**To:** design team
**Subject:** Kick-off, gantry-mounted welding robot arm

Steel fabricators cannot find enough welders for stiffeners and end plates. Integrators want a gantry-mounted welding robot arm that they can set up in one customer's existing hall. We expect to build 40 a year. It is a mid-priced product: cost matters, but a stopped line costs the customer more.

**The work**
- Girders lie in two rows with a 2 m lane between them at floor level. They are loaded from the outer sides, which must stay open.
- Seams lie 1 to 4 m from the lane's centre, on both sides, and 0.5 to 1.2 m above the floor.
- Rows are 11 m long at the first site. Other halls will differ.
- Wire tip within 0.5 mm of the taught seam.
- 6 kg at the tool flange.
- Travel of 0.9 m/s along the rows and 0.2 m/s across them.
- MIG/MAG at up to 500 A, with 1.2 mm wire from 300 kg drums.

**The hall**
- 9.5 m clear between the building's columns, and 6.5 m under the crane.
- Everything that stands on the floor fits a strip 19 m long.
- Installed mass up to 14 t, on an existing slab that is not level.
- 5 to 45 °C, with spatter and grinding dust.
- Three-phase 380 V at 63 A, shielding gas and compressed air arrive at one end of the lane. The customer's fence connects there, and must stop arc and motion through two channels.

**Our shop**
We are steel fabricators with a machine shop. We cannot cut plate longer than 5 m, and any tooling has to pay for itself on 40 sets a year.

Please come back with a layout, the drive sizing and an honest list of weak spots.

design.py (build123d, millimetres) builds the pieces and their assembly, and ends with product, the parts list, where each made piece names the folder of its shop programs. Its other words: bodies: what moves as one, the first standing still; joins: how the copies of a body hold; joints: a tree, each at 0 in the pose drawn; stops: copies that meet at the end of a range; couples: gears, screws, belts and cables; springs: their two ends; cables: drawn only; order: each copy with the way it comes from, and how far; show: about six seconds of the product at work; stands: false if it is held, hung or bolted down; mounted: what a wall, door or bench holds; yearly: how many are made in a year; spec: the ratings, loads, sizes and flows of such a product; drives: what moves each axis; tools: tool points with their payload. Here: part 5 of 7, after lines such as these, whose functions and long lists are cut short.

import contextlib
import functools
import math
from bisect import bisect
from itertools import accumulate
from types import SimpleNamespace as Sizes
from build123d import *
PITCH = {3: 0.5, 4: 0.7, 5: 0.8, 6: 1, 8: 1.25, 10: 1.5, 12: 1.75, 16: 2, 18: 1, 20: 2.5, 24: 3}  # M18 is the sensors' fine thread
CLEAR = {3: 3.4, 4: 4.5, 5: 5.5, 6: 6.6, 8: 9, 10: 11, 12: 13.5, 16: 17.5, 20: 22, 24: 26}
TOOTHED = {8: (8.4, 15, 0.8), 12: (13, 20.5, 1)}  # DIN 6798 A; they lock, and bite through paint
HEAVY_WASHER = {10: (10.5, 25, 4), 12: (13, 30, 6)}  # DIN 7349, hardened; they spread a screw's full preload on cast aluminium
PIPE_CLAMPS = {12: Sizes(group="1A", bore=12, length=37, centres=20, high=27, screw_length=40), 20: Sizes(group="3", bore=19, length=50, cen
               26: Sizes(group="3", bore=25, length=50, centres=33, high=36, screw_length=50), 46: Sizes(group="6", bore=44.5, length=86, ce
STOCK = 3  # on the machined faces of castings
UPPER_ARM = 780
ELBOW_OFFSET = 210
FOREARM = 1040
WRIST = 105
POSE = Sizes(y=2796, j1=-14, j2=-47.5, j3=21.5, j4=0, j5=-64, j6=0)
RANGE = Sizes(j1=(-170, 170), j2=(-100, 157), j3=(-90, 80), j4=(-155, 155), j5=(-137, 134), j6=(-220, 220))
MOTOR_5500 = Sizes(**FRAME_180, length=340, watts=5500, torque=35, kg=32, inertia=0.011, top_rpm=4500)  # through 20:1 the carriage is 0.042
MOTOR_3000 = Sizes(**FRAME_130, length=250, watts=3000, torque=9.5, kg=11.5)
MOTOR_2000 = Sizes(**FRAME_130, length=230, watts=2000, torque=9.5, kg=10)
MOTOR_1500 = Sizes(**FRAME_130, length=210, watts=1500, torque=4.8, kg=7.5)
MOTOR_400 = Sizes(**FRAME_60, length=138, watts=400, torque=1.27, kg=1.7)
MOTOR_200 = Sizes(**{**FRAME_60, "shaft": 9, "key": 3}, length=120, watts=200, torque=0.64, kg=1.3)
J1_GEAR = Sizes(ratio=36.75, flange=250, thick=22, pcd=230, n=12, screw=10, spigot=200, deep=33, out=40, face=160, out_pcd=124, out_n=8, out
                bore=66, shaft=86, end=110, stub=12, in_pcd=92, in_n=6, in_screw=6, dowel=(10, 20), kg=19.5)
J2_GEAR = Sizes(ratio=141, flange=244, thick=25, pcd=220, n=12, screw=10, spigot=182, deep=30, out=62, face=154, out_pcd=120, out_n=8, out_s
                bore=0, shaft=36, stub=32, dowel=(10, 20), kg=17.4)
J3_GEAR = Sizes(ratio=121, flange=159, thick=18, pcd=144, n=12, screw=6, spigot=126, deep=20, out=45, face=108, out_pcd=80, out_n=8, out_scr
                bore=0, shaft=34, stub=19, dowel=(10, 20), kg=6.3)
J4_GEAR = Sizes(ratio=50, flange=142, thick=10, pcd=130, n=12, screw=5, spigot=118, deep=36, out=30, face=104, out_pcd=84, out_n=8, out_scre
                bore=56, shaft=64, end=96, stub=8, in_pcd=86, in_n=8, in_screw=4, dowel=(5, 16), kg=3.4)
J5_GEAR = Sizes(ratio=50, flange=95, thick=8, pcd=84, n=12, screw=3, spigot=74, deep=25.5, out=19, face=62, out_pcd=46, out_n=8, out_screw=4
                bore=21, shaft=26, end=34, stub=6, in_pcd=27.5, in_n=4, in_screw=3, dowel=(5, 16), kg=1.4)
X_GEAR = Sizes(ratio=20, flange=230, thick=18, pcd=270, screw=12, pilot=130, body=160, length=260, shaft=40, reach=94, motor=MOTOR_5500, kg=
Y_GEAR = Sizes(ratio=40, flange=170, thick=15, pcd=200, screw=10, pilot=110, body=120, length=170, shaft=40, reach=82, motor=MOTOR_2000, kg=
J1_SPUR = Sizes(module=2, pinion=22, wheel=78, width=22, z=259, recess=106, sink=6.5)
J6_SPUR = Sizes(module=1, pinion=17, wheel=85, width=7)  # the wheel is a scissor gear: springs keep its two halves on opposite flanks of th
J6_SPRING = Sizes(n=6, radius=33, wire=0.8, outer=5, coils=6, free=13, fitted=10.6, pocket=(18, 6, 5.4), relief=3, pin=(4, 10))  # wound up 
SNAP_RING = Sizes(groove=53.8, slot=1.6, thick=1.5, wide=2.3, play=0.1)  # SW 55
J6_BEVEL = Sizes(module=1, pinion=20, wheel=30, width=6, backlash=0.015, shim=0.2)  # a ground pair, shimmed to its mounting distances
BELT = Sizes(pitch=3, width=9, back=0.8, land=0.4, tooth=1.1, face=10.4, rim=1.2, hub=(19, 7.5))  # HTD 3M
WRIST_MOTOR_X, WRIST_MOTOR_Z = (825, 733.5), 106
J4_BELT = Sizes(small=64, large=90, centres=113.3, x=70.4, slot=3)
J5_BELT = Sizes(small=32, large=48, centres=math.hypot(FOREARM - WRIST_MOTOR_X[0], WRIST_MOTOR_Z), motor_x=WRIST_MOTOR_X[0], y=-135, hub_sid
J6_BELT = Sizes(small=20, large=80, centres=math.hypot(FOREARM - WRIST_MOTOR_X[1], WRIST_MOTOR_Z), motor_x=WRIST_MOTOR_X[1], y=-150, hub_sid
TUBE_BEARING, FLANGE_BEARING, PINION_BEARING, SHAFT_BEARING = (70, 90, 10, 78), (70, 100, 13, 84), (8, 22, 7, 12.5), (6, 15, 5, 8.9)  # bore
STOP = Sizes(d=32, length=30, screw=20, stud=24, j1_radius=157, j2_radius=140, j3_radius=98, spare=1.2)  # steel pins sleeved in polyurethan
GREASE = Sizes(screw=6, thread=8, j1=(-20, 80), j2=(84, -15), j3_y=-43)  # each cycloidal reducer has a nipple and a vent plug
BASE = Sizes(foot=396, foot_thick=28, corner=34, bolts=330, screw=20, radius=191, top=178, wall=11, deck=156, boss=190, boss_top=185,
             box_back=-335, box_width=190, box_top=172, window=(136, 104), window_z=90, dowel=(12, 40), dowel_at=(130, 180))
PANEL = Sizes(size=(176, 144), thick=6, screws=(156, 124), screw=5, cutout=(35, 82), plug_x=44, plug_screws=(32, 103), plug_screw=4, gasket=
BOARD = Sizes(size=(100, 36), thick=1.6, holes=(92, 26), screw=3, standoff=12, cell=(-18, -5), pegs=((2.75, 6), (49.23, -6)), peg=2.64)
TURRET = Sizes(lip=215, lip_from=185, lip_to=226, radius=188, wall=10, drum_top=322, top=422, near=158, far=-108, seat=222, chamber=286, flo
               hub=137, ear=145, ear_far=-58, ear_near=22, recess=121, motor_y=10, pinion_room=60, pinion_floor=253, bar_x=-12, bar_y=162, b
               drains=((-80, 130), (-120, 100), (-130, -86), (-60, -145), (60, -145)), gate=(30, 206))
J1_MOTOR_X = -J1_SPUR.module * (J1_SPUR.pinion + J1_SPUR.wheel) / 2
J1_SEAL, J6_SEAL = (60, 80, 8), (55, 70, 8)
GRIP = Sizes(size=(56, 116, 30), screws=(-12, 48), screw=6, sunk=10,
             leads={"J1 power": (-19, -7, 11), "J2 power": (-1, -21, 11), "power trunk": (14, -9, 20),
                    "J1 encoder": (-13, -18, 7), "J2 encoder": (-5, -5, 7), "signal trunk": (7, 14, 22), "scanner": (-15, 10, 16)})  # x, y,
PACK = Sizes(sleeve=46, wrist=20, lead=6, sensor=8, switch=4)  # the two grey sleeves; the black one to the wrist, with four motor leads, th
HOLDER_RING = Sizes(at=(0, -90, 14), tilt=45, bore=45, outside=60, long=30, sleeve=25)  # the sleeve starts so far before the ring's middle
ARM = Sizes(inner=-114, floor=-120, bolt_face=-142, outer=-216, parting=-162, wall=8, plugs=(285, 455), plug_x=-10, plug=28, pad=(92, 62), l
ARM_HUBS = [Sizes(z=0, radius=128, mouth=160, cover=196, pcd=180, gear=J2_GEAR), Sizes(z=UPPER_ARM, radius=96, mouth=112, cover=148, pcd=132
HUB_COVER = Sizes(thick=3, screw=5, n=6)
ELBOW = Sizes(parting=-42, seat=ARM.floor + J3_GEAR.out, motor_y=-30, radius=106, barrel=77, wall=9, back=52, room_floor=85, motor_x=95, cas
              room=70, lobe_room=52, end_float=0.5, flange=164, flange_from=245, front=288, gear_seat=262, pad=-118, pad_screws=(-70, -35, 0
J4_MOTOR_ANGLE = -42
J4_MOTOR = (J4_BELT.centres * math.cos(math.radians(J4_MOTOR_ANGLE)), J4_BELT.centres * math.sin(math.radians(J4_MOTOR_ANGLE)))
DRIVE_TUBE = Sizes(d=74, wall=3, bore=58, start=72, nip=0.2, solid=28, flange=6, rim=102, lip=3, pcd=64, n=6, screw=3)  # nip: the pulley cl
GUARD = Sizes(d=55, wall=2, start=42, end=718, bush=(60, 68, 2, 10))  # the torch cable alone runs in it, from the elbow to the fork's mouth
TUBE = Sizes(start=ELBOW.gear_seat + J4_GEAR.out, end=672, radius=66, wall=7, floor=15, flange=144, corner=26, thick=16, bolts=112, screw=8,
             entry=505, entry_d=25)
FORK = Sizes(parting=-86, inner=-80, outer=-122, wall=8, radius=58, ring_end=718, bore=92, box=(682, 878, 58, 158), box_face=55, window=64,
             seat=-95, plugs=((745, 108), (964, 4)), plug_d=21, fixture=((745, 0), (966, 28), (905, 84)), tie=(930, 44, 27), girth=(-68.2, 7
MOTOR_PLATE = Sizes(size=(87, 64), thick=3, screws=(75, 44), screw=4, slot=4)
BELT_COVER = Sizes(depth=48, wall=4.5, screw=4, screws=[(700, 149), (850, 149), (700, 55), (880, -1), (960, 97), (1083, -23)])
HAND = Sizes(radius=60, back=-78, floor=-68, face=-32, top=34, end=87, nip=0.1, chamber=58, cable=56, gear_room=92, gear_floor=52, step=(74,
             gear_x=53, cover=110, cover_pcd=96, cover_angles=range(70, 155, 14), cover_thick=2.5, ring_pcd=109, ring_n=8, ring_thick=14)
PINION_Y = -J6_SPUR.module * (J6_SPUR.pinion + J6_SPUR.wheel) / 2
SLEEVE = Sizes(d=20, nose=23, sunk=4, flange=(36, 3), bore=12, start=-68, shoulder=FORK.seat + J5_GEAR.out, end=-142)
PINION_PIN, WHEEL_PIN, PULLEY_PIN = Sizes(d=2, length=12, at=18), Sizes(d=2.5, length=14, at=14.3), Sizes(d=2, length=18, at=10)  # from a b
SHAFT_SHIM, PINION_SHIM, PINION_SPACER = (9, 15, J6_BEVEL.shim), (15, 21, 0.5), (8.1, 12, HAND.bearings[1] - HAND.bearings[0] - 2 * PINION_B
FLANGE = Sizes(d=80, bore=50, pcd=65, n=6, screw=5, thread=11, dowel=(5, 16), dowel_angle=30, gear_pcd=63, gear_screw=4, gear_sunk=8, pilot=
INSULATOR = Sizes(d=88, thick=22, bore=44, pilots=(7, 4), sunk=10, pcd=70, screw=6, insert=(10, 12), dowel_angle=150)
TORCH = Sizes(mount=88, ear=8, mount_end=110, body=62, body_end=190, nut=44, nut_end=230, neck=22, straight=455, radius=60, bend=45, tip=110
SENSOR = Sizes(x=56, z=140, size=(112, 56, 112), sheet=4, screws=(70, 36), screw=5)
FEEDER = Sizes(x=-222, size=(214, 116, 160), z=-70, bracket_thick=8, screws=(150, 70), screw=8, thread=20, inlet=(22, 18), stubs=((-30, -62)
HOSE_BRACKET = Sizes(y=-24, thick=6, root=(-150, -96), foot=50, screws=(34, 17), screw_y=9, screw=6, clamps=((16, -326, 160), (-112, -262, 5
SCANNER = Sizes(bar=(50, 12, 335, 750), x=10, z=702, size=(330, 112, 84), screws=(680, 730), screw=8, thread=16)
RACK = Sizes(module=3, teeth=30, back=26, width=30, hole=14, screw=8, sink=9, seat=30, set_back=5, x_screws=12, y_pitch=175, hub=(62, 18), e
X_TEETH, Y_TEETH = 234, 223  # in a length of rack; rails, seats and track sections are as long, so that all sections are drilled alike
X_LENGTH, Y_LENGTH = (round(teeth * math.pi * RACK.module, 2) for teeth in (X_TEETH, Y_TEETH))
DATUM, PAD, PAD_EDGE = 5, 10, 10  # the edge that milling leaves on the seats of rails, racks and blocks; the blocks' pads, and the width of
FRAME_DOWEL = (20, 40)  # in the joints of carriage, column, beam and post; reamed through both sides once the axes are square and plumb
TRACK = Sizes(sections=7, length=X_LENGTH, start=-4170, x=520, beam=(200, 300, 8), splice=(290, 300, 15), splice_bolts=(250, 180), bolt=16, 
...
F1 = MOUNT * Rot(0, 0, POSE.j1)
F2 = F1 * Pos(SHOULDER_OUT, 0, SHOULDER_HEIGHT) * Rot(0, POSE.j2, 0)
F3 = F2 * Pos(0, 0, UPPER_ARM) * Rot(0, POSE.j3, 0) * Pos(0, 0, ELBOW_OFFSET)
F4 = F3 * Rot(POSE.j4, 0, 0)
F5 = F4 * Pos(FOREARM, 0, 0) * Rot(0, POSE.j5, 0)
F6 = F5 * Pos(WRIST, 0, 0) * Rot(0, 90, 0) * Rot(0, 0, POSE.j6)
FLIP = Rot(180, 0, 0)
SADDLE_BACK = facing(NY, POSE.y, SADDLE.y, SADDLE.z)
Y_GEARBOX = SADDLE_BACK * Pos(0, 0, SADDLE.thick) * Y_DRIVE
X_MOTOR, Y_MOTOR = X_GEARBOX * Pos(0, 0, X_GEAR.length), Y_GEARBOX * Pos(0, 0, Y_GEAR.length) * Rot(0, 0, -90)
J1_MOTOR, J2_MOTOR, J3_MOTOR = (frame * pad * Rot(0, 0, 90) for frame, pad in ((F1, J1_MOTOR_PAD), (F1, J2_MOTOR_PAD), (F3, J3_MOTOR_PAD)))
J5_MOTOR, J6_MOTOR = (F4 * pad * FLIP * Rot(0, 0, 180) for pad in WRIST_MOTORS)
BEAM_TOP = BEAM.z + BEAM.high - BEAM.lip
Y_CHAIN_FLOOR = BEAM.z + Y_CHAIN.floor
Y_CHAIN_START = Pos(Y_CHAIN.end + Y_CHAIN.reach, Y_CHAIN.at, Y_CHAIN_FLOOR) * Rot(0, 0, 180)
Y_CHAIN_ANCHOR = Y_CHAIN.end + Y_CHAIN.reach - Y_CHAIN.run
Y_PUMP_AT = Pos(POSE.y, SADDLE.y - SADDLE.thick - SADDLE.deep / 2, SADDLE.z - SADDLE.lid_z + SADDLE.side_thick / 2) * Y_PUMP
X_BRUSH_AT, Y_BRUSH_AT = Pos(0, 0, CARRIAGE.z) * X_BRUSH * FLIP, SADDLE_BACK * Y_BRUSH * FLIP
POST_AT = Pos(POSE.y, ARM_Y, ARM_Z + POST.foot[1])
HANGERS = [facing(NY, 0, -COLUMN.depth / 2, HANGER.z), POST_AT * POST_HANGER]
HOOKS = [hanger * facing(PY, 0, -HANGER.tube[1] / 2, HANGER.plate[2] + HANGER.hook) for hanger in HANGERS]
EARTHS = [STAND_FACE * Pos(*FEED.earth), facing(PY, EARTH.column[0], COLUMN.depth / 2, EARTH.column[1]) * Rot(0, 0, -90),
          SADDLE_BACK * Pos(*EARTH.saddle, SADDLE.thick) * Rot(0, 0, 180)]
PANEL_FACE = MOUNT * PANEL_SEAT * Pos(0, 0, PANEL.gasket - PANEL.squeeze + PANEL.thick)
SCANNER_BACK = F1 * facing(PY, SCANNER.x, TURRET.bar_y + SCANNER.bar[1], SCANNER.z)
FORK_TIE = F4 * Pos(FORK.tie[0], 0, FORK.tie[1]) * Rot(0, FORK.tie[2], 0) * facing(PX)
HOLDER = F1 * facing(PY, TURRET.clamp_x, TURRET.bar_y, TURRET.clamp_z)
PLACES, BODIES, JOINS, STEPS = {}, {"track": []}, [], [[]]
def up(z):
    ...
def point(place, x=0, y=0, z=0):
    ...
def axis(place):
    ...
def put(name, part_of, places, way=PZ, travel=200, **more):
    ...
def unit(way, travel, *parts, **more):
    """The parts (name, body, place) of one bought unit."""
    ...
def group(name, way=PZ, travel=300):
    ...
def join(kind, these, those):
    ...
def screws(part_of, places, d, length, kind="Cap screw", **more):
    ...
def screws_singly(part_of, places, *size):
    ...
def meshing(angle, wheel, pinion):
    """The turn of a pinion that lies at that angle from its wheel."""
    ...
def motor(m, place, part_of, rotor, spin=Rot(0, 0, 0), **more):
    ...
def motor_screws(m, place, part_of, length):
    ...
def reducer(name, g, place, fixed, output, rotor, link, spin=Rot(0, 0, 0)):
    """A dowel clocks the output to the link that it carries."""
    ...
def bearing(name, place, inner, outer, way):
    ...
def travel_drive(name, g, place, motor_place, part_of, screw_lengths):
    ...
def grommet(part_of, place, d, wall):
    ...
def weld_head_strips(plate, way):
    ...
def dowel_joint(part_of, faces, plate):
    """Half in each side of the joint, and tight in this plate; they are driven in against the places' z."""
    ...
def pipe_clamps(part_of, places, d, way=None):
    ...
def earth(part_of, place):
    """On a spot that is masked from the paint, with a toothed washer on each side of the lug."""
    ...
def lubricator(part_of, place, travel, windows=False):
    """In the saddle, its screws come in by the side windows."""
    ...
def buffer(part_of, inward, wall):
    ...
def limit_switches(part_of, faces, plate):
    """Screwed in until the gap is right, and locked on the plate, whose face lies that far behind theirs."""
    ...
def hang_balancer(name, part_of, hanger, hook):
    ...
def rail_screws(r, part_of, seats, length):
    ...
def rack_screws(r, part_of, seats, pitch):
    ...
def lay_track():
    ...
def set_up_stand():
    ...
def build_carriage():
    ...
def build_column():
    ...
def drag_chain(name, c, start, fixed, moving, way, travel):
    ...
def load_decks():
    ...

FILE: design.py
def build_beam():
    b, front, middle = BEAM, -BEAM.deep / 2, BEAM.z + BEAM.high / 2
    with group("beam", PZ, 300):
        def web(place):
            """Its plates from left to right."""
            long, short = (put(f"Beam {kind} web", "carriage", place, PY) for kind in ("long", "short"))
            return sorted(join("weld", long, short) + short, reverse=place.position.Y > 0)

        # the web that carries the rails lies first, so that it is welded to the chords from both sides and to every diaphragm; the rear web shuts the box
        face = web(facing(NY, 0, front + b.thick, b.z))
        left, right = (put("Beam chord", "carriage", [up(z) * Rot(0, 0, turn) for z in (b.z + b.lip, BEAM_TOP - b.thick)], PY) for turn in (180, 0))
        for k in (0, 1):
            join("weld", left[k:k + 1], right[k:k + 1])
        for side, chords in ((-1, left), (1, right)):
            for x in (side * x for x in BEAM_DIAPHRAGMS):
                join("weld", put("Beam diaphragm", "carriage", facing(PX, x - b.diaphragm_thick / 2, 0, middle), PY, 600), chords + [face[x > b.butt]])
        ends = put("Beam end", "carriage", [facing(PX, x, 0, middle) for x in (-b.length / 2, b.length / 2 - b.stop[2])], PY, 600)
        rear = web(Rot(0, 0, 180) * facing(NY, 0, front + b.thick, b.z))
        for k, (chords, end) in enumerate(((left, ends[:1]), (right, ends[1:]))):
            join("weld", chords + end, [rear[k], face[k]])
            join("weld", end, chords)
        weld_head_strips(join("weld", put("Beam seat", "carriage", up(b.z - HEAD_PLATE.thick), NZ), rear + face), NZ)
        for x, walls in zip(BEAM_QUARTERS, (face[:1], face[:1], face, face[1:])):
            join("weld", put("Beam rail seat", "carriage", [facing(NY, x, front, b.z + z) * Rot(0, 0, 180) for z in b.rails], NY), walls)
            join("weld", put("Beam rack seat", "carriage", facing(NY, x, front, b.z + b.rack) * Rot(0, 0, 180), NY), walls)
        under, brackets = Y_CHAIN_FLOOR - CHAIN.sheet, sorted(side * x for side in (-1, 1) for x in TROUGH_BRACKET.x)
        for k, x in enumerate(BEAM_THIRDS):
            pair = [join("weld", put("Trough bracket", "carriage", facing(PX, at - b.thick / 2, -front, under), PY), [rear[at > 0]])[0] for at in brackets[2 * k:2 * k + 2]]
            join("weld", put("Beam trough", "carriage", Pos(x, Y_CHAIN.at, under) * Rot(0, 0, 180)), pair)
        for end, switch, wall in zip(Y_TRAVEL, Y_SWITCHES, face):
            join("weld", put("Beam flag", "carriage", facing(NY, POSE.y + end + switch.position.X, front, BUFFER_Z), NY), [wall])
    for side in (-1, 1):
        screws("carriage", [up(COLUMN.top) * p * FLIP for p in HEAD_BOLTS if side * p.position.Y > 0], HEAD_PLATE.bolt, 70, "Bolt")
    dowel_joint("carriage", [up(HEAD_JOINT) * p * FLIP for p in HEAD_DOWELS], ["Beam seat-1"])
    grommet("carriage", Pos(Y_CHAIN_ANCHOR - CHAIN.way_at, Y_CHAIN.at, Y_CHAIN_FLOOR), CHAIN.way, ["Beam trough-2"])
    for x in BEAM_QUARTERS:
        rails, rack = [facing(NY, x, Y_RAIL_Y, b.z + z) for z in b.rails], facing(NY, x, Y_RAIL_Y, Y_PITCH_LINE)
        put("Y rail", "carriage", rails, NY)
        rail_screws(Y_RAIL, "carriage", rails, 30)
        put("Y rack", "carriage", rack, NY)
        rack_screws(Y_RAIL, "carriage", [rack], RACK.y_pitch)
    put("Y block", "saddle", spread(SADDLE_BACK * up(-PAD - Y_RAIL.high), Y_BLOCK_PLACES), PX, 2200)
    for way in (PX, NX):
        stop = facing(PX, b.length / 2 if way == PX else -b.length / 2 - b.stop[2], 0, BUFFER_Z)
        put("Beam stop", "carriage", stop, way)
        screws("carriage", spread(facing(way, way[0] * (b.length / 2 + b.stop[2]), b.bolt_y, BUFFER_Z), corners(*b.stop_bolts)), b.bolt, 40, "Bolt")
        buffer("carriage", facing(way, way[0] * b.length / 2, SADDLE.y - SADDLE.thick / 2, BUFFER_Z) * FLIP, b.stop[2])


def hang_saddle():
    s, y_face = SADDLE, SADDLE.y - SADDLE.thick
    face, chain_top = SADDLE_BACK * up(s.thick), Y_CHAIN_FLOOR + chain_height(Y_CHAIN) + Y_CHAIN.high / 2
    with group("saddle", NY, 700):
        plate = put("Saddle plate", "saddle", SADDLE_BACK)
        sides = put("Saddle side", "saddle", [facing(PX, POSE.y + x, y_face - s.deep / 2, s.z) for x in (-s.side_x, s.side_x - s.side_thick)], NY)
        lids = put("Saddle lid", "saddle", [Pos(POSE.y, y_face - s.deep / 2, s.z + side * s.lid_z - s.side_thick / 2) for side in (-1, 1)], NY, 500)
        join("weld", lids, sides)
        join("weld", plate + put("Saddle front", "saddle", face * up(s.deep), NY), sides + lids)
        join("weld", put("Chain arm", "saddle", Pos(POSE.y + 20, s.y, chain_top), PY), plate)
        join("weld", put("Saddle pad", "saddle", [SADDLE_BACK * block * FLIP * Rot(0, 0, 180) for block in Y_BLOCK_PLACES], PY, 30), plate)
        put("Oil brush", "saddle", Y_BRUSH_AT, PY, 30)
        grommet("saddle", face * Pos(*s.oil_way[:2]), s.oil_way[2], plate)
        lubricator("saddle", Y_PUMP_AT, 100, windows=True)
    screws("saddle", [face * block * hole for block in Y_BLOCK_PLACES for hole in corners(*Y_RAIL.holes)], Y_RAIL.tap, 50)
    travel_drive("Y", Y_GEAR, Y_GEARBOX, Y_MOTOR, "saddle", (35, 25))
    seen = s.y + BEAM.deep / 2 + LIMIT.flag[1] + LIMIT.gap
    limit_switches("saddle", spread(SADDLE_BACK * up(seen), Y_SWITCHES), s.thick - seen)
    earth("saddle", EARTHS[2])
    drag_chain("Y", Y_CHAIN, Y_CHAIN_START, "carriage", "saddle", PX, 4600)
    screws("saddle", [Y_CHAIN_START * p * up(s.arm[2]) for p in chain_end_holes(Y_CHAIN)], CHAIN.screw, 40)
    with group("post", NY):
        post = put("Post", "saddle", POST_AT)
        join("weld", put("Post foot", "saddle", Pos(POSE.y, ARM_Y, ARM_Z), NZ) + put("Post cap", "saddle", Pos(POSE.y, ARM_Y, POST.top)) + put("Post flange", "saddle", face * up(s.deep + s.front[1]), PY), post)
        join("press", put("Base dowel", "saddle", spread(MOUNT, BASE_DOWELS), NZ, 40), ["Post foot-1"])
    screws("saddle", [face * up(s.deep) * p * FLIP for p in POST_BOLTS], s.bolt, 40, "Bolt")
    dowel_joint("saddle", [face * up(s.deep + s.front[1]) * p * FLIP for p in POST_DOWELS], ["Post flange-1"])
    for d, places in [*((d, clamp_places(y)) for d, y in CLAMP.cables), (CLAMP.conduit, [CONDUIT_CLAMP])]:
        pipe_clamps("saddle", spread(POST_AT, places), d)
    hang_balancer("Sleeve balancer", "saddle", HANGERS[1], HOOKS[1])


def belt_place(b):
    if b is J4_BELT:
        return F3 * facing(PX, b.x, *J4_MOTOR) * Rot(0, 0, J4_MOTOR_ANGLE + 180)
    return F4 * facing(NY, b.motor_x, b.y, WRIST_MOTOR_Z) * Rot(0, 0, math.degrees(math.atan2(-WRIST_MOTOR_Z, FOREARM - b.motor_x)))


def pulley_places(b):
    """Each turned so that its grooves take the belt's teeth."""
    _, large, centres, slant, run = belt_run(b)
    return belt_place(b) * Rot(0, 0, -90 - math.degrees(slant)), belt_place(b) * Pos(centres, 0) * Rot(0, 0, -90 - math.degrees(slant + run / large))


def turn_between(place, like, teeth=0):
    """The turn about z that brings a place's x axis onto another's, or the nearest one by whole teeth."""
    x = (place.inverse() * like * Pos(1, 0, 0)).position
    angle = math.degrees(math.atan2(x.Y, x.X))
    return Rot(0, 0, round(angle * teeth / 360) * 360 / teeth if teeth else angle)


J6_SHAFT_AT = F5 * facing(NY, y=SLEEVE.start)
J6_PULLEY_AT = pulley_places(J6_BELT)[1] * turn_between(pulley_places(J6_BELT)[1], J6_SHAFT_AT, J6_BELT.large)

RING_GEAR_AT, BACKLASH_GEAR_AT = F6 * up(RING_GEAR.x - WRIST) * Rot(0, 0, TAKE_UP), F6 * up(HAND.gear_x - WRIST) * Rot(0, 0, -TAKE_UP)
BACKLASH_SPRINGS = [BACKLASH_GEAR_AT * pocket * facing(PX, J6_SPRING.pocket[0] / 2 - J6_SPRING.fitted, 0, J6_SPUR.width - J6_SPRING.pocket[2] / 2) for pocket in SPRING_POCKETS]


def grease_fittings(part_of, nipple, vent):
    put("Grease nipple", part_of, nipple, nipple, 10)
    screws(part_of, [vent], GREASE.screw, 6, "Set screw")


def pinned(name, part_of, place, pin, shaft):
    gear = put(name, part_of, place, place * FLIP, 40)
    join("press", put(f"{name} pin", part_of, place * cross_pin(pin.at), place * cross_pin(pin.at), 20), gear + shaft)

def build_wrist():
    h, g, toward_belts = HAND, J5_GEAR, F4 * facing(NY)
    fork = put("Fork", "forearm", F4)
    join("press", put("Hole plug", "forearm", spread(F4, FORK_FIXTURE), toward_belts, 50), fork)
    j5, j5_pulley = F4 * J5_SEAT, pulley_places(J5_BELT)[1]
    reducer("J5", g, j5, "forearm", "hand", "J5 input", F5 * facing(PY, y=FORK.seat), turn_between(j5, j5_pulley))
    screws("forearm", spread(j5 * up(g.thick), flange_holes(g)), g.screw, 16)
    # the bearings are pressed on by their inner rings; their outer rings slide in with retaining compound
    out, pinion = J6_SHAFT_AT, F5 * Pos(0, PINION_Y) * Rot(0, 90, 0) * Rot(0, 0, 180)
    with group("J6 shaft", j5, 120):
        j6_shaft = put("J6 shaft", "J6 shaft", out)
        rings = [bearing("Shaft bearing", out * up(SLEEVE.sunk), "J6 shaft", "hand", out * FLIP)]
        pinned("Bevel pinion", "J6 shaft", out * up(SLEEVE.start - PINION_Y), PINION_PIN, j6_shaft)
        put("Shaft shim", "hand", out * up(SLEEVE.sunk + SHAFT_BEARING[2]), out, 100)
        sleeve = put("Sleeve", "hand", out, out, 110)
        rings.append(bearing("Shaft bearing", out * up(SLEEVE.start - SLEEVE.end - SHAFT_BEARING[2]), "J6 shaft", "hand", out))
        join("glue", [outer for _, outer in rings], sleeve)
        join("press", [inner for inner, _ in rings], j6_shaft)
    with group("wrist body", j5, 60):
        hand = join("glue", put("Wrist body", "hand", F5), sleeve)
        join("press", put("Flange seal", "hand", F5 * facing(PX, h.step[1] - J6_SEAL[2]), F6, 60), hand)
        grease_fittings("hand", *spread(F5, J6_GREASE))
        with group("J6 pinion", pinion * FLIP, 140):
            shaft = put("J6 pinion", "J6 pinion", pinion)
            put("Pinion shim", "hand", pinion * up(h.bearings[1]), pinion * FLIP, 60)
            rings = [bearing("Pinion bearing", pinion * up(h.bearings[1] - PINION_BEARING[2]), "J6 pinion", "hand", pinion * FLIP)]
            put("Pinion spacer", "J6 pinion", pinion * up(h.bearings[0] + PINION_BEARING[2]), pinion * FLIP, 60)
            rings.append(bearing("Pinion bearing", pinion * up(h.bearings[0]), "J6 pinion", "hand", pinion * FLIP))
            join("press", [inner for inner, _ in rings], shaft)
            join("glue", [outer for _, outer in rings], hand)
            pinned("Bevel wheel", "J6 pinion", pinion, WHEEL_PIN, shaft)
    screws("hand", spread(F5 * facing(PY, y=h.floor), output_holes(g)), g.out_screw, 14)
    # the backlash gear goes on a tooth back, with its springs slack. It meets the pinion first: the flange is then turned on by that tooth against the held pinion, and pushed home
    with group("flange", F6, 70):
        put("Tool flange", "flange", F6)
        bearing("Flange bearing", F6 * up(h.end - FLANGE_BEARING[2] - WRIST), "flange", "hand", F6 * FLIP)
        ring = put("Ring gear", "flange", RING_GEAR_AT, F6 * FLIP, 30)
        screws("flange", spread(F6 * up(RING_GEAR.x + FLANGE.gear_sunk - WRIST) * FLIP, RING_SCREWS), FLANGE.gear_screw, 20)
        join("press", put("Backlash pin", "flange", [RING_GEAR_AT * pin * Rot(0, 0, 180) for pin in SPRING_PINS], F6 * FLIP, 40), ring)
        put("Backlash spring", "flange", BACKLASH_SPRINGS, F6 * FLIP, 40)
        put("Backlash gear", "backlash gear", BACKLASH_GEAR_AT, F6 * FLIP, 40)
        join("snap", put("Snap ring", "flange", RING_GEAR_AT * up(RING_GEAR.groove), F6 * FLIP, 30), ring)
    put("Retainer", "hand", F5 * HAND_END * up(h.nip), F6, 30)
    screws("hand", spread(F5 * HAND_END * up(h.nip + h.ring_thick - 4), circle_of(h.ring_n, h.ring_pcd)), 3, 16)
    put("Wrist cover", "hand", F5 * HAND_FACE, j5, 100)
    screws("hand", spread(F5 * HAND_FACE * up(h.cover_thick), HAND_COVER_SCREWS), 3, 8, "Button screw")
    join("press", put("Wrist cap", "hand", F5 * facing(NX, -h.radius, PINION_Y), pinion * FLIP, 30), hand)
    put("J5 pulley", "J5 input", j5_pulley, toward_belts, 40)
    screws("J5 input", spread(j5_pulley * up(RIM - 4), input_holes(g)), g.in_screw, 16)
    for name, b, pad, place in zip(("J5", "J6"), (J5_BELT, J6_BELT), WRIST_MOTORS, (J5_MOTOR, J6_MOTOR)):
        small, m = pulley_places(b)[0], MOTOR_200
        with group(f"{name} motor", toward_belts, 140):
            motor(m, place, "forearm", f"{name} rotor", turn_between(place, small))
            put("Motor plate", "forearm", F4 * pad, toward_belts, 40)
            screws("forearm", spread(F4 * pad * up(MOTOR_PLATE.thick), motor_holes(m)), m.screw, 10, "Button screw")
            put(f"{name} motor pulley", f"{name} rotor", small, toward_belts, 40)
            screws(f"{name} rotor", [small * pulley_screw(b.hub_side, m.shaft / 2 + 4)], 3, 4, "Set screw")
        screws("forearm", spread(F4 * pad * up(MOTOR_PLATE.thick), corners(*MOTOR_PLATE.screws)), MOTOR_PLATE.screw, 10, "Button screw")
    put("J5 belt", "forearm", belt_place(J5_BELT), in_place="wound")  # endless: each is hooked over its motor's pulley, slid onto the large one, and tightened by the slots
    pulley_pin = J6_SHAFT_AT * cross_pin(SHAFT_PINS[1][1])
    wheel = put("J6 pulley", "J6 shaft", J6_PULLEY_AT, toward_belts, 40)
    join("press", put("J6 pulley pin", "J6 shaft", pulley_pin, pulley_pin, 20), wheel + j6_shaft)
    put("J6 belt", "forearm", belt_place(J6_BELT), in_place="wound")
    put("Belt cover", "forearm", F4, toward_belts, 60)
    screws("forearm", [F4 * facing(NY, x, FORK.outer - BELT_COVER.depth + 5, z) for x, z in BELT_COVER.screws], BELT_COVER.screw, 50)
    join("press", put("Fork plug", "forearm", spread(F4, FORK_PLUGS), j5, 20), fork)


def build_elbow():
    e, g, t = ELBOW, J4_GEAR, DRIVE_TUBE
    ahead, behind, j3, j4, pad = F3 * facing(PX), F3 * facing(NX), F3 * J3_SEAT, F3 * J4_SEAT, F3 * J4_MOTOR_PAD
    housing = put("Elbow housing", "elbow", F3)
    with group("J3 reducer", j3, 70):
        reducer("J3", J3_GEAR, j3, "elbow", "upper arm", "J3 rotor", F2 * facing(NY, 0, e.seat, UPPER_ARM), turn_between(j3, J3_MOTOR))
    screws("elbow", spread(j3 * up(J3_GEAR.thick), flange_holes(J3_GEAR)), J3_GEAR.screw, 30)
    grease_fittings("elbow", *spread(F3, J3_GREASE))
    motor(MOTOR_1500, J3_MOTOR, "elbow", "J3 rotor")
    motor_screws(MOTOR_1500, J3_MOTOR, "elbow", 30)
    small, large = pulley_places(J4_BELT)
    spin = turn_between(j4, large)
    moves = [(pad * Pos(*move)).position - pad.position for move in ((0, 0, 8), (18, 0, 0), (0, 0, 26), (200, 0, 0))]
    motor(MOTOR_400, pad, "elbow", "J4 rotor", turn_between(pad, small), path=[[round(v, 3) for v in move] for move in moves])
    screws("elbow", spread(pad * FLIP * up(e.motor_x - e.room_floor), motor_holes(MOTOR_400)), MOTOR_400.screw, 16)
    with group("J4 reducer", ahead, 240):
        reducer("J4", g, j4, "elbow", "forearm", "J4 input", F4 * J4_SEAT, spin)
        put("Drive tube", "J4 input", ahead * spin, behind, 30)
        screws("J4 input", spread(j4 * spin * input_face(g) * up(t.flange), input_holes(g)), g.in_screw, 12)
    screws("elbow", spread(j4 * up(g.thick), flange_holes(g)), g.screw, 20)
    bearing("Tube bearing", ahead * up(e.room_floor), "J4 input", "elbow", behind)
    join("press", ["Tube bearing outer ring-1"], housing)
    put("J4 motor pulley", "J4 rotor", small, behind, 50)
    put("Shaft washer", "J4 rotor", small * FLIP * up(RIM), behind, 20)
    screws("J4 rotor", [small * FLIP * up(RIM + 1.2)], 4, 12)
    put("J4 pulley", "J4 input", large, behind, 50)
    screws("J4 input", spread(large * FLIP * up(RIM), circle_of(t.n, t.pcd)), t.screw, 16)
    put("J4 belt", "elbow", belt_place(J4_BELT), in_place="wound")
    cover = put("Gear cover", "elbow", ahead * up(e.back - e.cover_thick), behind, 20)
    join("press", put("Guard bush", "elbow", ahead * up(e.back - e.cover_thick) * FLIP, behind, 20), cover)
    screws("elbow", [F3 * facing(NX, e.back - e.cover_thick, *p) for p in GEAR_COVER_SCREWS], e.cover_screw, 10)
    along = F4 * facing(PX)
    arm = put("Forearm", "forearm", along * Rot(0, 0, 45), ahead, 40)
    screws("forearm", spread(along * up(TUBE.start + TUBE.floor), output_holes(g)), g.out_screw, 25)
    grommet("forearm", along * Rot(0, 0, 45) * LEAD_ENTRY, TUBE.entry_d, arm)
    guard = join("glue", put("Guard tube", "forearm", along * up(GUARD.start), ahead, 640), arm)
    put("Guard diaphragm", "forearm", along * up(TUBE.end - TUBE.recess), ahead, 60)
    for mouth in (along * up(GUARD.start), along * up(GUARD.end) * FLIP):
        join("press", put("Edge ring", "forearm", mouth, mouth * FLIP, 380), guard)
    with group("wrist", ahead, 70):
        build_wrist()
    screws_singly("forearm", spread(F4 * facing(NX, TUBE.end - TUBE.thick), corners(TUBE.bolts, TUBE.bolts)), TUBE.screw, 30)
    for name, x in zip(("Pack tie", "Cable tie"), TUBE.ties):
        join("tie", put(name, "forearm", along * up(x) * Rot(0, 0, 180), in_place="tied"), arm)
    join("tie", put("Fork tie", "forearm", FORK_TIE, in_place="tied"), ["Fork-1"])


def build_turret():
    g, j1, j2 = J1_GEAR, F1 * J1_SEAT, F1 * J2_SEAT
    turret = put("Turret", "turret", F1)
    join("press", put("Shaft seal", "turret", F1 * up(TURRET.chamber + J1_SEAL[2]) * FLIP, j1, 120), turret)
    with group("J1 reducer", j1, 120):
        reducer("J1", g, j1, "turret", "saddle", "J1 input", MOUNT * J1_SEAT)
        put("J1 wheel", "J1 input", F1 * up(J1_SPUR.z), F1, 30)
        screws("J1 input", spread(F1 * up(J1_SPUR.z + J1_SPUR.width - J1_SPUR.sink), input_holes(g)), g.in_screw, 16)
    screws("turret", spread(j1 * up(g.thick), flange_holes(g)), g.screw, 40)
    put("Cable grip", "turret", F1 * up(TURRET.floor), path=[[round(v, 3) for v in (F1 * Pos(*move)).position - F1.position] for move in ((0, 0, 16), (-50, 0, 0), (0, 0, 150))])
    screws("turret", spread(F1 * up(TURRET.floor + GRIP.size[2] - GRIP.sunk), grip_holes()), GRIP.screw, 30)
    for ways in (J1_GREASE, J2_GREASE):
        grease_fittings("turret", *spread(F1, ways))
    spin = meshing(180, J1_SPUR.wheel, J1_SPUR.pinion)
    with group("J1 motor", F1, 200):
        motor(MOTOR_3000, J1_MOTOR, "turret", "J1 rotor", Rot(0, 0, -90) * spin)
        pinion = F1 * Pos(J1_MOTOR_X, 0, J1_SPUR.z - 1) * spin
        put("J1 pinion", "J1 rotor", pinion, j1, 60)
        screws("J1 rotor", [pinion * facing(PY, 0, MOTOR_3000.shaft / 2 + 6, J1_PINION.screw_z)], J1_PINION.screw, 6, "Set screw")
    motor_screws(MOTOR_3000, J1_MOTOR, "turret", 25)
    with group("J2 reducer", j2, 100):
        reducer("J2", J2_GEAR, j2, "turret", "upper arm", "J2 rotor", F2 * facing(NY, y=TURRET.ear_far), turn_between(j2, J2_MOTOR))
    screws("turret", spread(j2 * up(J2_GEAR.thick), flange_holes(J2_GEAR)), J2_GEAR.screw, 45)
    motor(MOTOR_3000, J2_MOTOR, "turret", "J2 rotor")
    motor_screws(MOTOR_3000, J2_MOTOR, "turret", 25)


def build_base():
    p, inside = PANEL, PANEL_FACE * up(-PANEL.thick)
    base, side = put("Base", "saddle", MOUNT), MOUNT * Pos(BASE.box_back + 60, BASE.box_width / 2 + 4, -STOCK) * Rot(1.2, 0, 0) * facing(PY, z=120)
    put("Stop pin", "saddle", MOUNT * J1_STOP, MOUNT, 30)
    join("glue", put("Rating plate", "saddle", side, side, 20), base)
    put("Panel gasket", "saddle", MOUNT * PANEL_SEAT, PANEL_FACE, 20)
    with group("panel", PANEL_FACE, 60):
        put("Connector panel", "saddle", inside)
        for name, plug in zip(("Harness", "Signal"), spread(PANEL_FACE, PLUGS)):
            unit(plug, 30, (f"{name} socket", "saddle", plug), (f"{name} hood", "saddle", plug))
            screws("saddle", spread(plug * up(4), corners(*p.plug_screws)), p.plug_screw, 10)
        posts = [inside * BOARD_AT * hole * FLIP for hole in corners(*BOARD.holes)]
        put("Standoff", "saddle", posts, posts[0], 10)
        put("Battery board", "saddle", inside * BOARD_AT * FLIP * up(BOARD.standoff), posts[0], 20)
        screws("saddle", [post * up(BOARD.standoff + BOARD.thick) for post in posts], 3, 6)
    screws("saddle", spread(PANEL_FACE, corners(*p.screws)), p.screw, 16)


def build_arm():
    a, far = ARM, F2 * facing(NY)
    with group("arm", NZ, 200):
        with group("base"):
            build_base()
        with group("turret", MOUNT, 100):
            build_turret()
        screws("saddle", spread(MOUNT * facing(NZ, z=BASE.deck), output_holes(J1_GEAR)), J1_GEAR.out_screw, 45)
        join("glue", put("Cable tube", "saddle", MOUNT, MOUNT * FLIP, 320), ["Base-1"])
        with group("upper arm", far, 60):
            arm = put("Upper arm", "upper arm", F2)
            put("Stop pin", "upper arm", spread(F2, ARM_STOPS), far * FLIP, 30)
            join("glue", put("Rating plate", "upper arm", F2 * facing(PY, a.plug_x + 8, a.inner - 2, sum(a.plugs) / 2) * Rot(0, 0, 90), far * FLIP, 20), arm)
            join("press", put("Arm plug", "upper arm", [F2 * facing(PY, a.plug_x, a.inner - 2, z) for z in a.plugs], far * FLIP, 20), arm)
        for name, hub, length in zip(("Shoulder cover", "Elbow cover"), ARM_HUBS, (45, 40)):
            if hub.z:
                with group("elbow", far * FLIP, 60):
                    build_elbow()
            seats, screw = spread(F2 * facing(NY, 0, a.bolt_face, hub.z), output_holes(hub.gear)), hub.gear.out_screw
            put(f"Heavy washer {screw}", "upper arm", seats, far, 90)
            screws("upper arm", [place * up(HEAVY_WASHER[screw][2]) for place in seats], screw, length)
            cover = F2 * facing(NY, 0, a.outer, hub.z)
            put(name, "upper arm", cover, far, 20)
            screws("upper arm", spread(cover * up(HUB_COVER.thick), circle_of(HUB_COVER.n, hub.pcd)), HUB_COVER.screw, 12, "Button screw")
    screws_singly("saddle", spread(MOUNT * up(BASE.foot_thick - 2), corners(BASE.bolts, BASE.bolts)), BASE.screw, 50)


def dress_arm():
    near, feeder = F1 * facing(PY), F3 * Pos(FEEDER.x, 0)
    put("Conduit holder", "turret", HOLDER, near, 20)
    screws("turret", [HOLDER * up(6)], 8, 20)
    with group("scanner", near, 300):
        put("Scanner bar", "turret", F1 * Pos(TURRET.bar_x, TURRET.bar_y + SCANNER.bar[1] / 2))
        put("Scanner", "turret", SCANNER_BACK, near, 20)
        screws("turret", [SCANNER_BACK * p * up(SCANNER.bar[1]) for p in scanner_holes()], SCANNER.screw, 25)
    screws("turret", [F1 * facing(PY, TURRET.bar_x, TURRET.bar_y + SCANNER.bar[1], z) for z in TURRET.bar_screws], SCANNER.screw, 25)
    put("Feeder bracket", "elbow", F3 * up(ELBOW.pad), F3, 10)
    screws("elbow", [F3 * Pos(x, ELBOW.pad_y, FEEDER_FOOT) for x in ELBOW.pad_screws], FEEDER.screw, 20)
    unit(F3, 200, ("Feeder drive", "elbow", feeder), ("Feeder case", "elbow", feeder), ("Feeder window", "elbow", spread(feeder, FEEDER_WINDOWS)))
    screws("elbow", [feeder * p * up(FEEDER.bracket_thick) for p in feeder_holes()], FEEDER.screw, 25)
    put("Hose bracket", "elbow", F3 * HOSE_PLATE, F3 * facing(NX), 420)
    screws("elbow", [F3 * up(ELBOW.pad - HOSE_BRACKET.thick) * p * FLIP for p in HOSE_SCREWS], HOSE_BRACKET.screw, 12)
    pipe_clamps("elbow", spread(F3, HOSE_CLAMPS), PACK.sleeve, F3 * FLIP)
    pipe_clamps("elbow", [F3 * BARREL_CLAMP], PACK.wrist)
    join("press", put("Dowel", "flange", F6 * DOWEL * up(-7), F6, 20), ["Tool flange-1"])
    with group("sensor", F6, 60):
        put("Sensor bracket", "flange", F6)
        put("Seam sensor", "flange", F6 * SENSOR_SEAT, F6 * SENSOR_SEAT, 20)
        screws("flange", spread(F6 * SENSOR_SEAT * FLIP * up(SENSOR.sheet), corners(*SENSOR.screws)), SENSOR.screw, 12, "Button screw")
    with group("insulator", F6, 220):
        disc = put("Insulator", "flange", F6 * up(SENSOR.sheet))
        put("Thread insert", "flange", spread(F6 * up(MOUNT_START - INSULATOR.insert[1]), MOUNT_SCREWS), F6, 20)
        join("press", put("Dowel", "flange", F6 * MOUNT_DOWEL * up(MOUNT_START - FLANGE.dowel[1] / 2), F6, 20), disc)
    screws("flange", spread(F6 * up(MOUNT_START - INSULATOR.sunk), FLANGE_SCREWS), FLANGE.screw, 25)
    put("Collision mount", "flange", F6, F6, 220)
    screws("flange", spread(F6 * up(MOUNT_START + TORCH.ear), MOUNT_SCREWS), INSULATOR.screw, 20)
    unit(F6, 130, ("Torch body", "flange", F6), ("Torch neck", "flange", F6))


for stage in (lay_track, set_up_stand, build_carriage, build_column, load_decks, build_beam, hang_saddle, build_arm, dress_arm):
    stage()


# ======== What each piece is made of, or sold as

CREAM, GREY, RED, BLACK = "#ece6c6 paint", "#3d434a paint", "#d2322a paint", "#1b1d21 paint"
STEEL, SHEET, GEAR_STEEL, CAST_ALUMINIUM, ALUMINIUM = "structural steel S355", "mild steel S235", "alloy steel 42CrMo4", "aluminium A356", "aluminium 6061-T6"
MADE = [
    (STEEL, GREY, "Track beam, Track tie, Splice plate, Track foot, Track rail seat, Track rack seat, Track flag, Stand post, Feed plate, Track stop, Carriage plate, Carriage pad, Foot plate, Column front, Column back, Column side, "
                  "Column far side, Column diaphragm, Wing, Head plate, Head rib, Front gusset, Rear gusset, Beam long web, Beam short web, Beam chord, Beam diaphragm, Beam end, Beam seat, Beam rail seat, "
                  "Beam rack seat, Beam flag, Beam stop, Trough bracket, Foot strip, Bearer strip, Head strip, Wing strip"),
    (SHEET, GREY, "Track trough, Track end trough, Beam trough, Chain stool, Front deck, Drum ring, Rear deck"),
    (STEEL, RED, "Hanger plate, Hanger arm, Saddle plate, Saddle pad, Saddle side, Saddle lid, Saddle front, Chain arm, Post, Post foot, Post cap, Post flange"),
    (SHEET, RED, "Sign, Sign spacer, Duct, Duct lid"),
    ("cast iron", BLACK, "Base"),
    ("cast iron", CREAM, "Turret"),
    (CAST_ALUMINIUM, CREAM, "Upper arm, Elbow housing, Forearm, Fork, Belt cover, Wrist body"),
    (SHEET, CREAM, "Shoulder cover, Elbow cover, Gear cover, Wrist cover"),
    (SHEET, BLACK, "Connector panel, Feeder bracket, Hose bracket"),
    (STEEL, BLACK, "Sensor bracket"),
    (SHEET, "blackened steel", "Motor plate"),
    (GEAR_STEEL, "steel", "J1 pinion, J1 wheel, J6 pinion, Ring gear, Backlash gear"),
    ("spring steel", "steel", "Backlash spring"),
    ("steel C45", "steel", "Cable tube, Sleeve, J6 shaft"),
    ("steel C45", "blackened steel", "Tool flange, Pinion plate"),
    (ALUMINIUM, "aluminium", "Drive tube, Guard tube, Retainer"),
    (ALUMINIUM, RED, "Scanner bar"),
    ("phenolic laminate", "#2a211c plastic", "Insulator"),
    ("rubber NBR", "black rubber", "Panel gasket, Guard diaphragm"),
    ("FR4", "green plastic", "Battery board"),
]
PIECES = {name: {"folder": name.lower().replace(" ", "_"), "material": material, "finish": finish} for material, finish, names in MADE for name in names.split(", ")}
STANDARDS = {"Cap screw": ("ISO4762", "blackened steel"), "Button screw": ("ISO7380", "zinc steel"), "Set screw": ("ISO4026", "blackened steel"), "Bolt": ("ISO4017", "blackened steel"),
             "Nut": ("ISO4032", "blackened steel")}
PIECES.update({name: {"bought": f"{standard} {name.split()[-1]}", "finish": finish} for name in PLACES for kind, (standard, finish) in STANDARDS.items() if name.startswith(f"{kind} M")})


def threads(places, d, depth, male=False, pitch=None):
    return [{"male": male, "d": d, "pitch": pitch or PITCH[d], "from": point(p), "to": point(p, z=-depth)} for p in places]


def buy(name, sold_as, material, finish, kg, tapped=(), **more):
    PIECES[name] = {"bought": sold_as, "material": material, "finish": finish, "grams": round(kg * 1000, 1), **({"threads": list(tapped)} if tapped else {}), **more}

def buy_drives():
    for m in (MOTOR_5500, MOTOR_3000, MOTOR_2000, MOTOR_1500, MOTOR_400, MOTOR_200):
        sold_as = f"AC servo motor {m.watts} W 400 V, {m.torque} N m, flange {m.flange}, with 24 V brake and absolute encoder"
        if m is MOTOR_5500:
            sold_as += f", rotor {m.inertia} kg m2, to {m.top_rpm} rpm"
        buy(f"Motor {m.watts} W", sold_as, "aluminium", "#15171c paint", 0.78 * m.kg, threads(spread(facing(NZ), motor_holes(m)), m.screw, m.plate) * m.tapped)
        buy(f"Rotor {m.watts} W", sold_as, "steel", "steel", 0.22 * m.kg, threads([facing(NZ, z=-m.reach)], 4, 12) * (m is MOTOR_400))
    for k, g in enumerate((J1_GEAR, J2_GEAR, J3_GEAR, J4_GEAR, J5_GEAR), 1):
        sold_as = f"{'hollow ' * bool(g.bore)}{'cycloidal' if g in CYCLOIDAL else 'strain wave'} reducer {g.ratio}:1, flange {g.flange}, with output bearing and seals"
        buy(f"J{k} reducer case", sold_as, "steel", "blackened steel", 0.42 * g.kg)
        buy(f"J{k} reducer output", sold_as, "steel", "steel", (0.5 if g.bore else 0.535) * g.kg, threads(spread(up(g.out), output_holes(g)), g.out_screw, 2 * g.out_screw))
        buy(f"J{k} reducer input", sold_as, "steel", "steel", (0.08 if g.bore else 0.045) * g.kg, g.bore and threads(spread(input_face(g), input_holes(g)), g.in_screw, input_thread(g)))
        if g in CYCLOIDAL:
            PIECES[f"J{k} O-ring"] = {"bought": f"ORING {g.spigot - 5}x3"}
    for name, g, r, c in (("X", X_GEAR, X_RAIL, X_CHAIN), ("Y", Y_GEAR, Y_RAIL, Y_CHAIN)):
        sold_as = f"planetary gearbox {g.ratio}:1, flange {g.flange}, low backlash"
        buy(f"{name} gearbox case", sold_as, "steel", "blackened steel", 0.65 * g.kg, threads(spread(up(g.length), motor_holes(g.motor)), g.motor.screw, 2 * g.motor.screw))
        buy(f"{name} gearbox output", sold_as, "steel", "steel", 0.3 * g.kg, threads([facing(NZ, z=-g.reach)], RACK.end_screw, 2 * RACK.end_screw))
        buy(f"{name} gearbox input", sold_as, "steel", "steel", 0.05 * g.kg)
        sold_as = f"rack and pinion set, module {RACK.module}, {RACK.teeth} teeth, hardened, in lengths of {X_TEETH if r is X_RAIL else Y_TEETH} teeth"
        buy(f"{name} rack", sold_as, "steel C45", "steel", 5.9 * r.length / 1000)
        buy(f"{name} pinion", sold_as, "steel 16MnCr5", "steel", 1.4)
        sold_as = f"profile rail and carriage {r.width + 1 if r is Y_RAIL else r.width}, long flanged, in matched lengths of up to {r.length:.1f}"
        buy(f"{name} rail", sold_as, "bearing steel", "ground steel", r.kg_m * r.length / 1000)
        buy(f"{name} block", sold_as, "bearing steel", "ground steel", r.kg, threads(block_holes(r), r.tap, r.block[3]))
        sold_as = f"drag chain {c.width} x {c.high}, radius {c.radius}, harnessed with cables and hoses for a bend of five diameters"
        buy(f"{name} chain lower run", sold_as, "PA6-GF30", "#202225 plastic", c.width * c.run / 25000)
        buy(f"{name} chain upper run", sold_as, "PA6-GF30", "#202225 plastic", c.width * (c.reach + math.pi * c.radius) / 25000, threads(chain_end_holes(c), CHAIN.screw, c.high))
    for name, like, length in (*((name, "X rail", length) for name, length in X_RAIL_ENDS.items()), ("X end rack", "X rack", X_LENGTH / 2)):
        PIECES[name] = {**PIECES[like], "grams": round(PIECES[like]["grams"] * length / X_LENGTH, 1)}
    hub = BELT.hub[0] / 2
    for name, b in (("J4", J4_BELT), ("J5", J5_BELT), ("J6", J6_BELT)):
        buy(f"{name} belt", f"timing belt HTD 3M, 9 wide, endless, {belt_teeth(b)} teeth", "rubber", "black rubber", belt_teeth(b) * 6e-5, flexible=True)
    buy("J4 motor pulley", f"timing pulley HTD 3M, {J4_BELT.small} teeth, bore {MOTOR_400.shaft}, keyway", "aluminium 6061", "aluminium", 0.1)
    buy("J4 pulley", f"timing pulley HTD 3M, {J4_BELT.large} teeth, bore {TUBE_BEARING[0]}, six screw holes", "aluminium 6061", "aluminium", 0.1)
    for name, b in (("J5", J5_BELT), ("J6", J6_BELT)):
        buy(f"{name} motor pulley", f"timing pulley HTD 3M, {b.small} teeth, bore {MOTOR_200.shaft}, keyway", "aluminium 6061", "aluminium", b.small * 7e-4,
            threads([pulley_screw(b.hub_side, hub)], 3, hub - MOTOR_200.shaft / 2))
    buy("J5 pulley", f"timing pulley HTD 3M, {J5_BELT.large} teeth, bore {J5_GEAR.bore}, four screw holes", "aluminium 6061", "aluminium", 0.045)
    buy("J6 pulley", f"timing pulley HTD 3M, {J6_BELT.large} teeth, bore {SHAFT_BEARING[0]}, with pin hole", "aluminium 6061", "aluminium", 0.15)
    buy("Bevel pinion", f"bevel gear module {J6_BEVEL.module}, {J6_BEVEL.pinion} teeth, case-hardened and ground, bore {SHAFT_BEARING[0]}, with pin hole", "hardened steel", "steel", 0.011)
    buy("Bevel wheel", f"bevel gear module {J6_BEVEL.module}, {J6_BEVEL.wheel} teeth, case-hardened and ground, bore {PINION_BEARING[0]}, with pin hole", "hardened steel", "steel", 0.026)
    for name, pin in (("Bevel pinion pin", PINION_PIN), ("Bevel wheel pin", WHEEL_PIN), ("J6 pulley pin", PULLEY_PIN)):
        buy(name, f"spring pin {pin.d} x {pin.length}, ISO 8752", "spring steel", "blackened steel", pin.d * 8e-5)
    for name, (bore, outside, thick) in (("Shaft shim", SHAFT_SHIM), ("Pinion shim", PINION_SHIM)):
        buy(name, f"shim ring {bore} x {outside} x {thick}, steel, DIN 988", "steel", "steel", outside * 1.2e-5)
    buy("Pinion spacer", "spacer sleeve {} x {} x {}, ground".format(*PINION_SPACER), "steel", "steel", 0.0034)
    for ring, share in (("inner", 0.43), ("outer", 0.57)):
        buy(f"Tube bearing {ring} ring", "ball bearing 6814-2RS, 70 x 90 x 10", "bearing steel", "ground steel", 0.14 * share)
        buy(f"Flange bearing {ring} ring", "crossed roller bearing 70 x 100 x 13, split outer ring, with seals, 27.7 kN", "bearing steel", "ground steel", 0.35 * share)
        PIECES[f"Pinion bearing {ring} ring"], PIECES[f"Shaft bearing {ring} ring"] = {"bought": "BEARING 608"}, {"bought": "BEARING 696"}


def buy_fittings():
    origin = [Location()]
    buy("Buffer", "rubber buffer 75 x 50, stud M12 x 37", "rubber", "black rubber", 0.4, threads(origin, BUFFER.screw, BUFFER.stud, True))
    buy("Shock absorber", "hydraulic shock absorber 64, stroke 100, 3400 J, with square flange", "steel", "blackened steel", 5.5)
    buy("Oil brush", "lubricating brush 16 x 55, stud M10, with side inlet", "brass", "brass", 0.04, threads(origin, BRUSH.screw, BRUSH.stud, True))
    buy("Glide bar", "glide bar for drag chain troughs, 14 x 60, with expansion slots", "HDPE", "#202225 plastic", 1.7)
    buy("Duct clip", "lid clip 80 x 60", "PA6", "black plastic", 0.02)
    for name, (d, length) in (("Splice dowel", TRACK.dowel), ("Base dowel", BASE.dowel), ("Backlash pin", J6_SPRING.pin)):
        buy(name, f"spring pin {d} x {length}, ISO 8752", "spring steel", "blackened steel", d * d * length * 3.9e-6)
    buy("Snap ring", f"snap ring SW {J6_SEAL[0]} for shafts, flat wire {SNAP_RING.wide} x {SNAP_RING.thick}", "spring steel", "blackened steel", 0.0047, flexible=True)
    buy("Frame dowel", "hardened dowel pin {} m6 x {}, ISO 8734".format(*FRAME_DOWEL), "hardened steel", "ground steel", 0.1)
    buy("Reducer dowel", "hardened dowel pin {} m6 x {}, ISO 8734".format(*J2_GEAR.dowel), "hardened steel", "ground steel", 0.012)
    buy("Stop pin", "polyurethane stop 32 x 30 on a steel core with collar, stud M20, grade 10.9", "steel", "#2a2a2a plastic", 0.2, threads(origin, STOP.screw, STOP.stud, True))
    buy("Grease nipple", "straight cone-head grease nipple M6", "zinc steel", "zinc steel", 0.0031, threads(origin, GREASE.screw, 5.5, True))
    buy("Standoff", "board pillar M3, 12 high, with a stud of 6", "brass", "brass", 0.0026, threads(origin, 3, 6, True) + threads([up(BOARD.standoff)], 3, 7))
    buy("Shaft seal", "rotary shaft seal 60 x 80 x 8, type A, nbr", "rubber", "black rubber", 0.039)
    buy("Flange seal", "rotary shaft seal 55 x 70 x 8, type A, nbr", "rubber", "black rubber", 0.026)
    buy("Guard bush", "flanged plain bush 55 x 60 x 10, dry running", "acetal", "#3a3c40 plastic", 0.009)
    buy("Thread insert", "threaded insert M6, outside M10, 12 long", "steel", "zinc steel", 0.004,
        threads([up(INSULATOR.insert[1])], *INSULATOR.insert, True) + threads([up(INSULATOR.insert[1])], INSULATOR.screw, INSULATOR.insert[1]))
    buy("Rating plate", "self-adhesive rating plate 70 x 44", "aluminium", "aluminium", 0.0066)
    for d, (bore, outside, thick) in HEAVY_WASHER.items():
        buy(f"Heavy washer {d}", f"heavy washer {bore} x {outside} x {thick}, DIN 7349, hardened", "hardened steel", "blackened steel", (outside ** 2 - bore ** 2) * thick * 6.2e-6)
    buy("Shaft washer", "large washer 4.3 x 15 x 1.2", "steel", "zinc steel", 0.0015)
    for d, (bore, _, thick) in TOOTHED.items():
        buy(f"Toothed washer {d}", f"toothed lock washer {bore}, DIN 6798 A", "spring steel", "zinc steel", d * thick / 8000)
    for name in ("Pack tie", "Cable tie", "Fork tie"):
        buy(name, "cable tie 7.6 x 540, nylon, 540 N", "PA6", "black plastic", 0.008, flexible=True)
    buy("Cable grip", "split cable grip with rubber inserts for seven leads, 7 to 22", "PA6-GF30", "black plastic", 0.15)
    buy("Earth lug", "tubular cable lug 16 mm2, M8", "copper", "tin", 0.012)
    buy("Switch nut", "thin panel nut M18x1, hexagon 24, 4 thick, brass", "brass", "nickel", 0.008, threads([up(4)], LIMIT.screw, 4))
    for name, d, colour, finish in (("Arm plug", ARM.plug, "black", "black rubber"), ("Fork plug", FORK.plug_d, "black", "black rubber"), ("Wrist cap", HAND.cap, "blue", "#1c2b45 plastic")):
        buy(name, f"push-in plug {d}, nbr, {colour}", "rubber", finish, 0.003)
    buy("Hole plug", f"push-in plug {CLEAR[6]}, nbr, black", "rubber", "black rubber", 0.0003)
    for d in (TUBE.entry_d, FRONT_DECK.cable_hole[2], COLUMN.hole):
        buy(f"Grommet {d}", f"grommet for a hole of {d}, epdm", "rubber", "black rubber", d / 6000)
    buy("Edge ring", f"edge protection ring for tube {GUARD.d}, nbr", "rubber", "black rubber", 0.005)
    for d, c in PIPE_CLAMPS.items():
        buy(f"Pipe clamp {d}", f"pipe clamp {c.bore}, DIN 3015-1 group {c.group}, with cover plate", "PP", "black plastic", d / 400)
    PIECES["Dowel"] = {"bought": "ISO2338 {}x{}".format(*FLANGE.dowel)}
    buy("Conduit holder", f"hinged conduit holder, bore {HOLDER_RING.bore}, with latch and strap", "PA6-GF30", CREAM.replace("paint", "plastic"), 0.12)
    for part, kg in (("socket", 0.3), ("hood", 0.45)):
        for name, insert in (("Harness", "modular, 8 poles 40 A and 12 poles 16 A, 830 V"), ("Signal", "72 poles 10 A, 250 V, shielded")):
            buy(f"{name} {part}", f"heavy-duty connector 16 B, {insert}, bulkhead housing and latched hood", "aluminium", "#83867f paint", kg)
    buy("Limit switch", "inductive limit switch M18 x 1, 24 V, break contact", "brass", "nickel", 0.07, threads([up(LIMIT.length - 14)], LIMIT.screw, LIMIT.length - 14, True))
    for part, finish, kg in (("box", "yellow plastic", 0.12), ("head", "red plastic", 0.03)):
        buy(f"Stop button {part}", "emergency stop station with lugs, 40 mm head, 2 NC", "ABS", finish, kg)


def buy_equipment():
    buy("Lubricator", "central lubrication pump 24 V 20 W, 2 l, with nine metered outlets", "ABS", "red plastic", 4)
    buy("Nozzle cleaner", "torch cleaning station with reamer, sprayer and wire cutter, 24 V, 6 bar", "steel", "#2a4d8f paint", 14)
    buy("Balancer", "spring balancer 1 to 3 kg, 1.5 m cord", "ABS", "#f08a1c plastic", 0.7, threads([up(18)], BALANCER.screw, 18, True))
    buy("Sleeve balancer", "spring balancer 4.5 to 7 kg, 2 m cord", "aluminium", "#f08a1c paint", 2.9, threads([up(18)], BALANCER.screw, 18, True))
    buy("Feed box", "supply box 3 x 380 V, IP65, with lockable main switch, 63 A fuses, breakers of 40 and 20 A, earth bar, return stud, sockets for fence and network, and couplings for gas and air", "steel", "#c9cbc8 paint", 6)
    sold_as = "MIG/MAG power source 500 A, 380 V 25 kVA, with water cooler"
    buy("Power source case", sold_as, "steel", "#e0352b paint", 76, threads(feet(WELDER), WELDER.screw, 18))
    buy("Power source front", sold_as, "ABS", "#1c1d20 plastic", 5)
    buy("Power source panel", sold_as, "PC", "#c9cbc8 plastic", 0.5)
    buy("Power source handle", sold_as, "PA6-GF30", "#1c1d20 plastic", 0.25)
    sold_as = "robot controller 380 V 12 kVA, eight servo channels, tip correction from a measured table, 24 V supply, breakers, safety relay and fans"
    buy("Control cabinet", sold_as, "steel", "#6b7682 paint", 145, threads(feet(CABINET), CABINET.screw, 18))
    buy("Cabinet filter", sold_as, "ABS", "#a9a9ae plastic", 0.8)
    buy("Cabinet vent", sold_as, "ABS", "#d5d8d6 plastic", 0.3)
    buy("Pendant", "teach pendant 24 V with stop button and enabling switch, in its cradle", "ABS", "#2b2d31 plastic", 1.6, threads(spread(facing(NZ), corners(*PENDANT.screws)), PENDANT.screw, PENDANT.thread))
    sold_as = "pay-off drum, 300 kg of G3Si1 filler 1.2, with cone"
    buy("Wire drum", sold_as, "card", "#e6c23c paint", 312)
    buy("Drum cone", sold_as, "PC", "clear", 1.6)
    sold_as = "four-roll MIG feeder 24 V 100 W, with gas valve"
    buy("Feeder drive", sold_as, "PA6-GF30", "#17181b plastic", 2.6, threads(feeder_holes(), FEEDER.screw, FEEDER.thread))
    buy("Feeder case", sold_as, "ABS", "#d2322a plastic", 4)
    buy("Feeder window", sold_as, "PC", "#cfd2cc plastic", 0.02)
    buy("Scanner", "3D scanner 24 V 40 W, Ethernet", "aluminium", "#1d2530 paint", 2.4, threads(scanner_holes(), SCANNER.screw, SCANNER.thread))
    buy("Seam sensor", "laser seam sensor 24 V 10 W, Ethernet", "aluminium", "#1d2530 paint", 0.8, threads(spread(facing(NZ), corners(*SENSOR.screws)), SENSOR.screw, 10))
    buy("Collision mount", "hollow torch mount with collision switch 24 V", "aluminium", "#1b1d21 paint", 1.1, threads([up(TORCH.mount_end)], TORCH.thread, 22, pitch=1.5))
    sold_as = "water-cooled robot torch 500 A, long neck, 45 degrees"
    buy("Torch body", sold_as, "brass", "#17181b plastic", 0.7, threads([up(TORCH.mount_end)], TORCH.thread, 18, True, 1.5))
    buy("Torch neck", sold_as, "copper", "nickel", 0.75)


buy_drives()
buy_fittings()
buy_equipment()


# ======== Joints and their gearing

JOINTS, COUPLES = [], []


def joint(name, on, moves, place, limits=None, pose=0, kind="hinge"):
    JOINTS.append({"name": name, "type": kind, "on": on, "moves": moves, "at": point(place), "axis": axis(place), **({"range": [v - pose for v in limits]} if limits else {})})


def geared(name, on, place, drive, ratio, between, **more):
    """A shaft that turns with a joint, or with another shaft."""
    joint(name, on, name, place)
    COUPLES.append({"follows": name, "drive": drive, **({"ratio": round(ratio, 6)} if ratio else {}), "between": between, **more})


joint("X", "track", "carriage", facing(PY, X_RAIL_X, 0, CARRIAGE.z), X_TRAVEL, kind="slide")
joint("Y", "carriage", "saddle", facing(PX, POSE.y, SADDLE.y, BEAM.z + BEAM.rails[0]), Y_TRAVEL, kind="slide")
JOINTS[-1]["after"] = {"J2": -50, "J3": 55, "J5": 100}  # the arm is folded up to pass the column
joint("J1", "saddle", "turret", MOUNT * up(TURRET.seat), RANGE.j1, POSE.j1)
joint("J2", "turret", "upper arm", F2 * facing(PY, y=ARM.floor), RANGE.j2, POSE.j2)
joint("J3", "upper arm", "elbow", F3 * facing(PY, 0, ARM.floor, -ELBOW_OFFSET), RANGE.j3, POSE.j3)
joint("J4", "elbow", "forearm", F3 * J4_SEAT, RANGE.j4, POSE.j4)
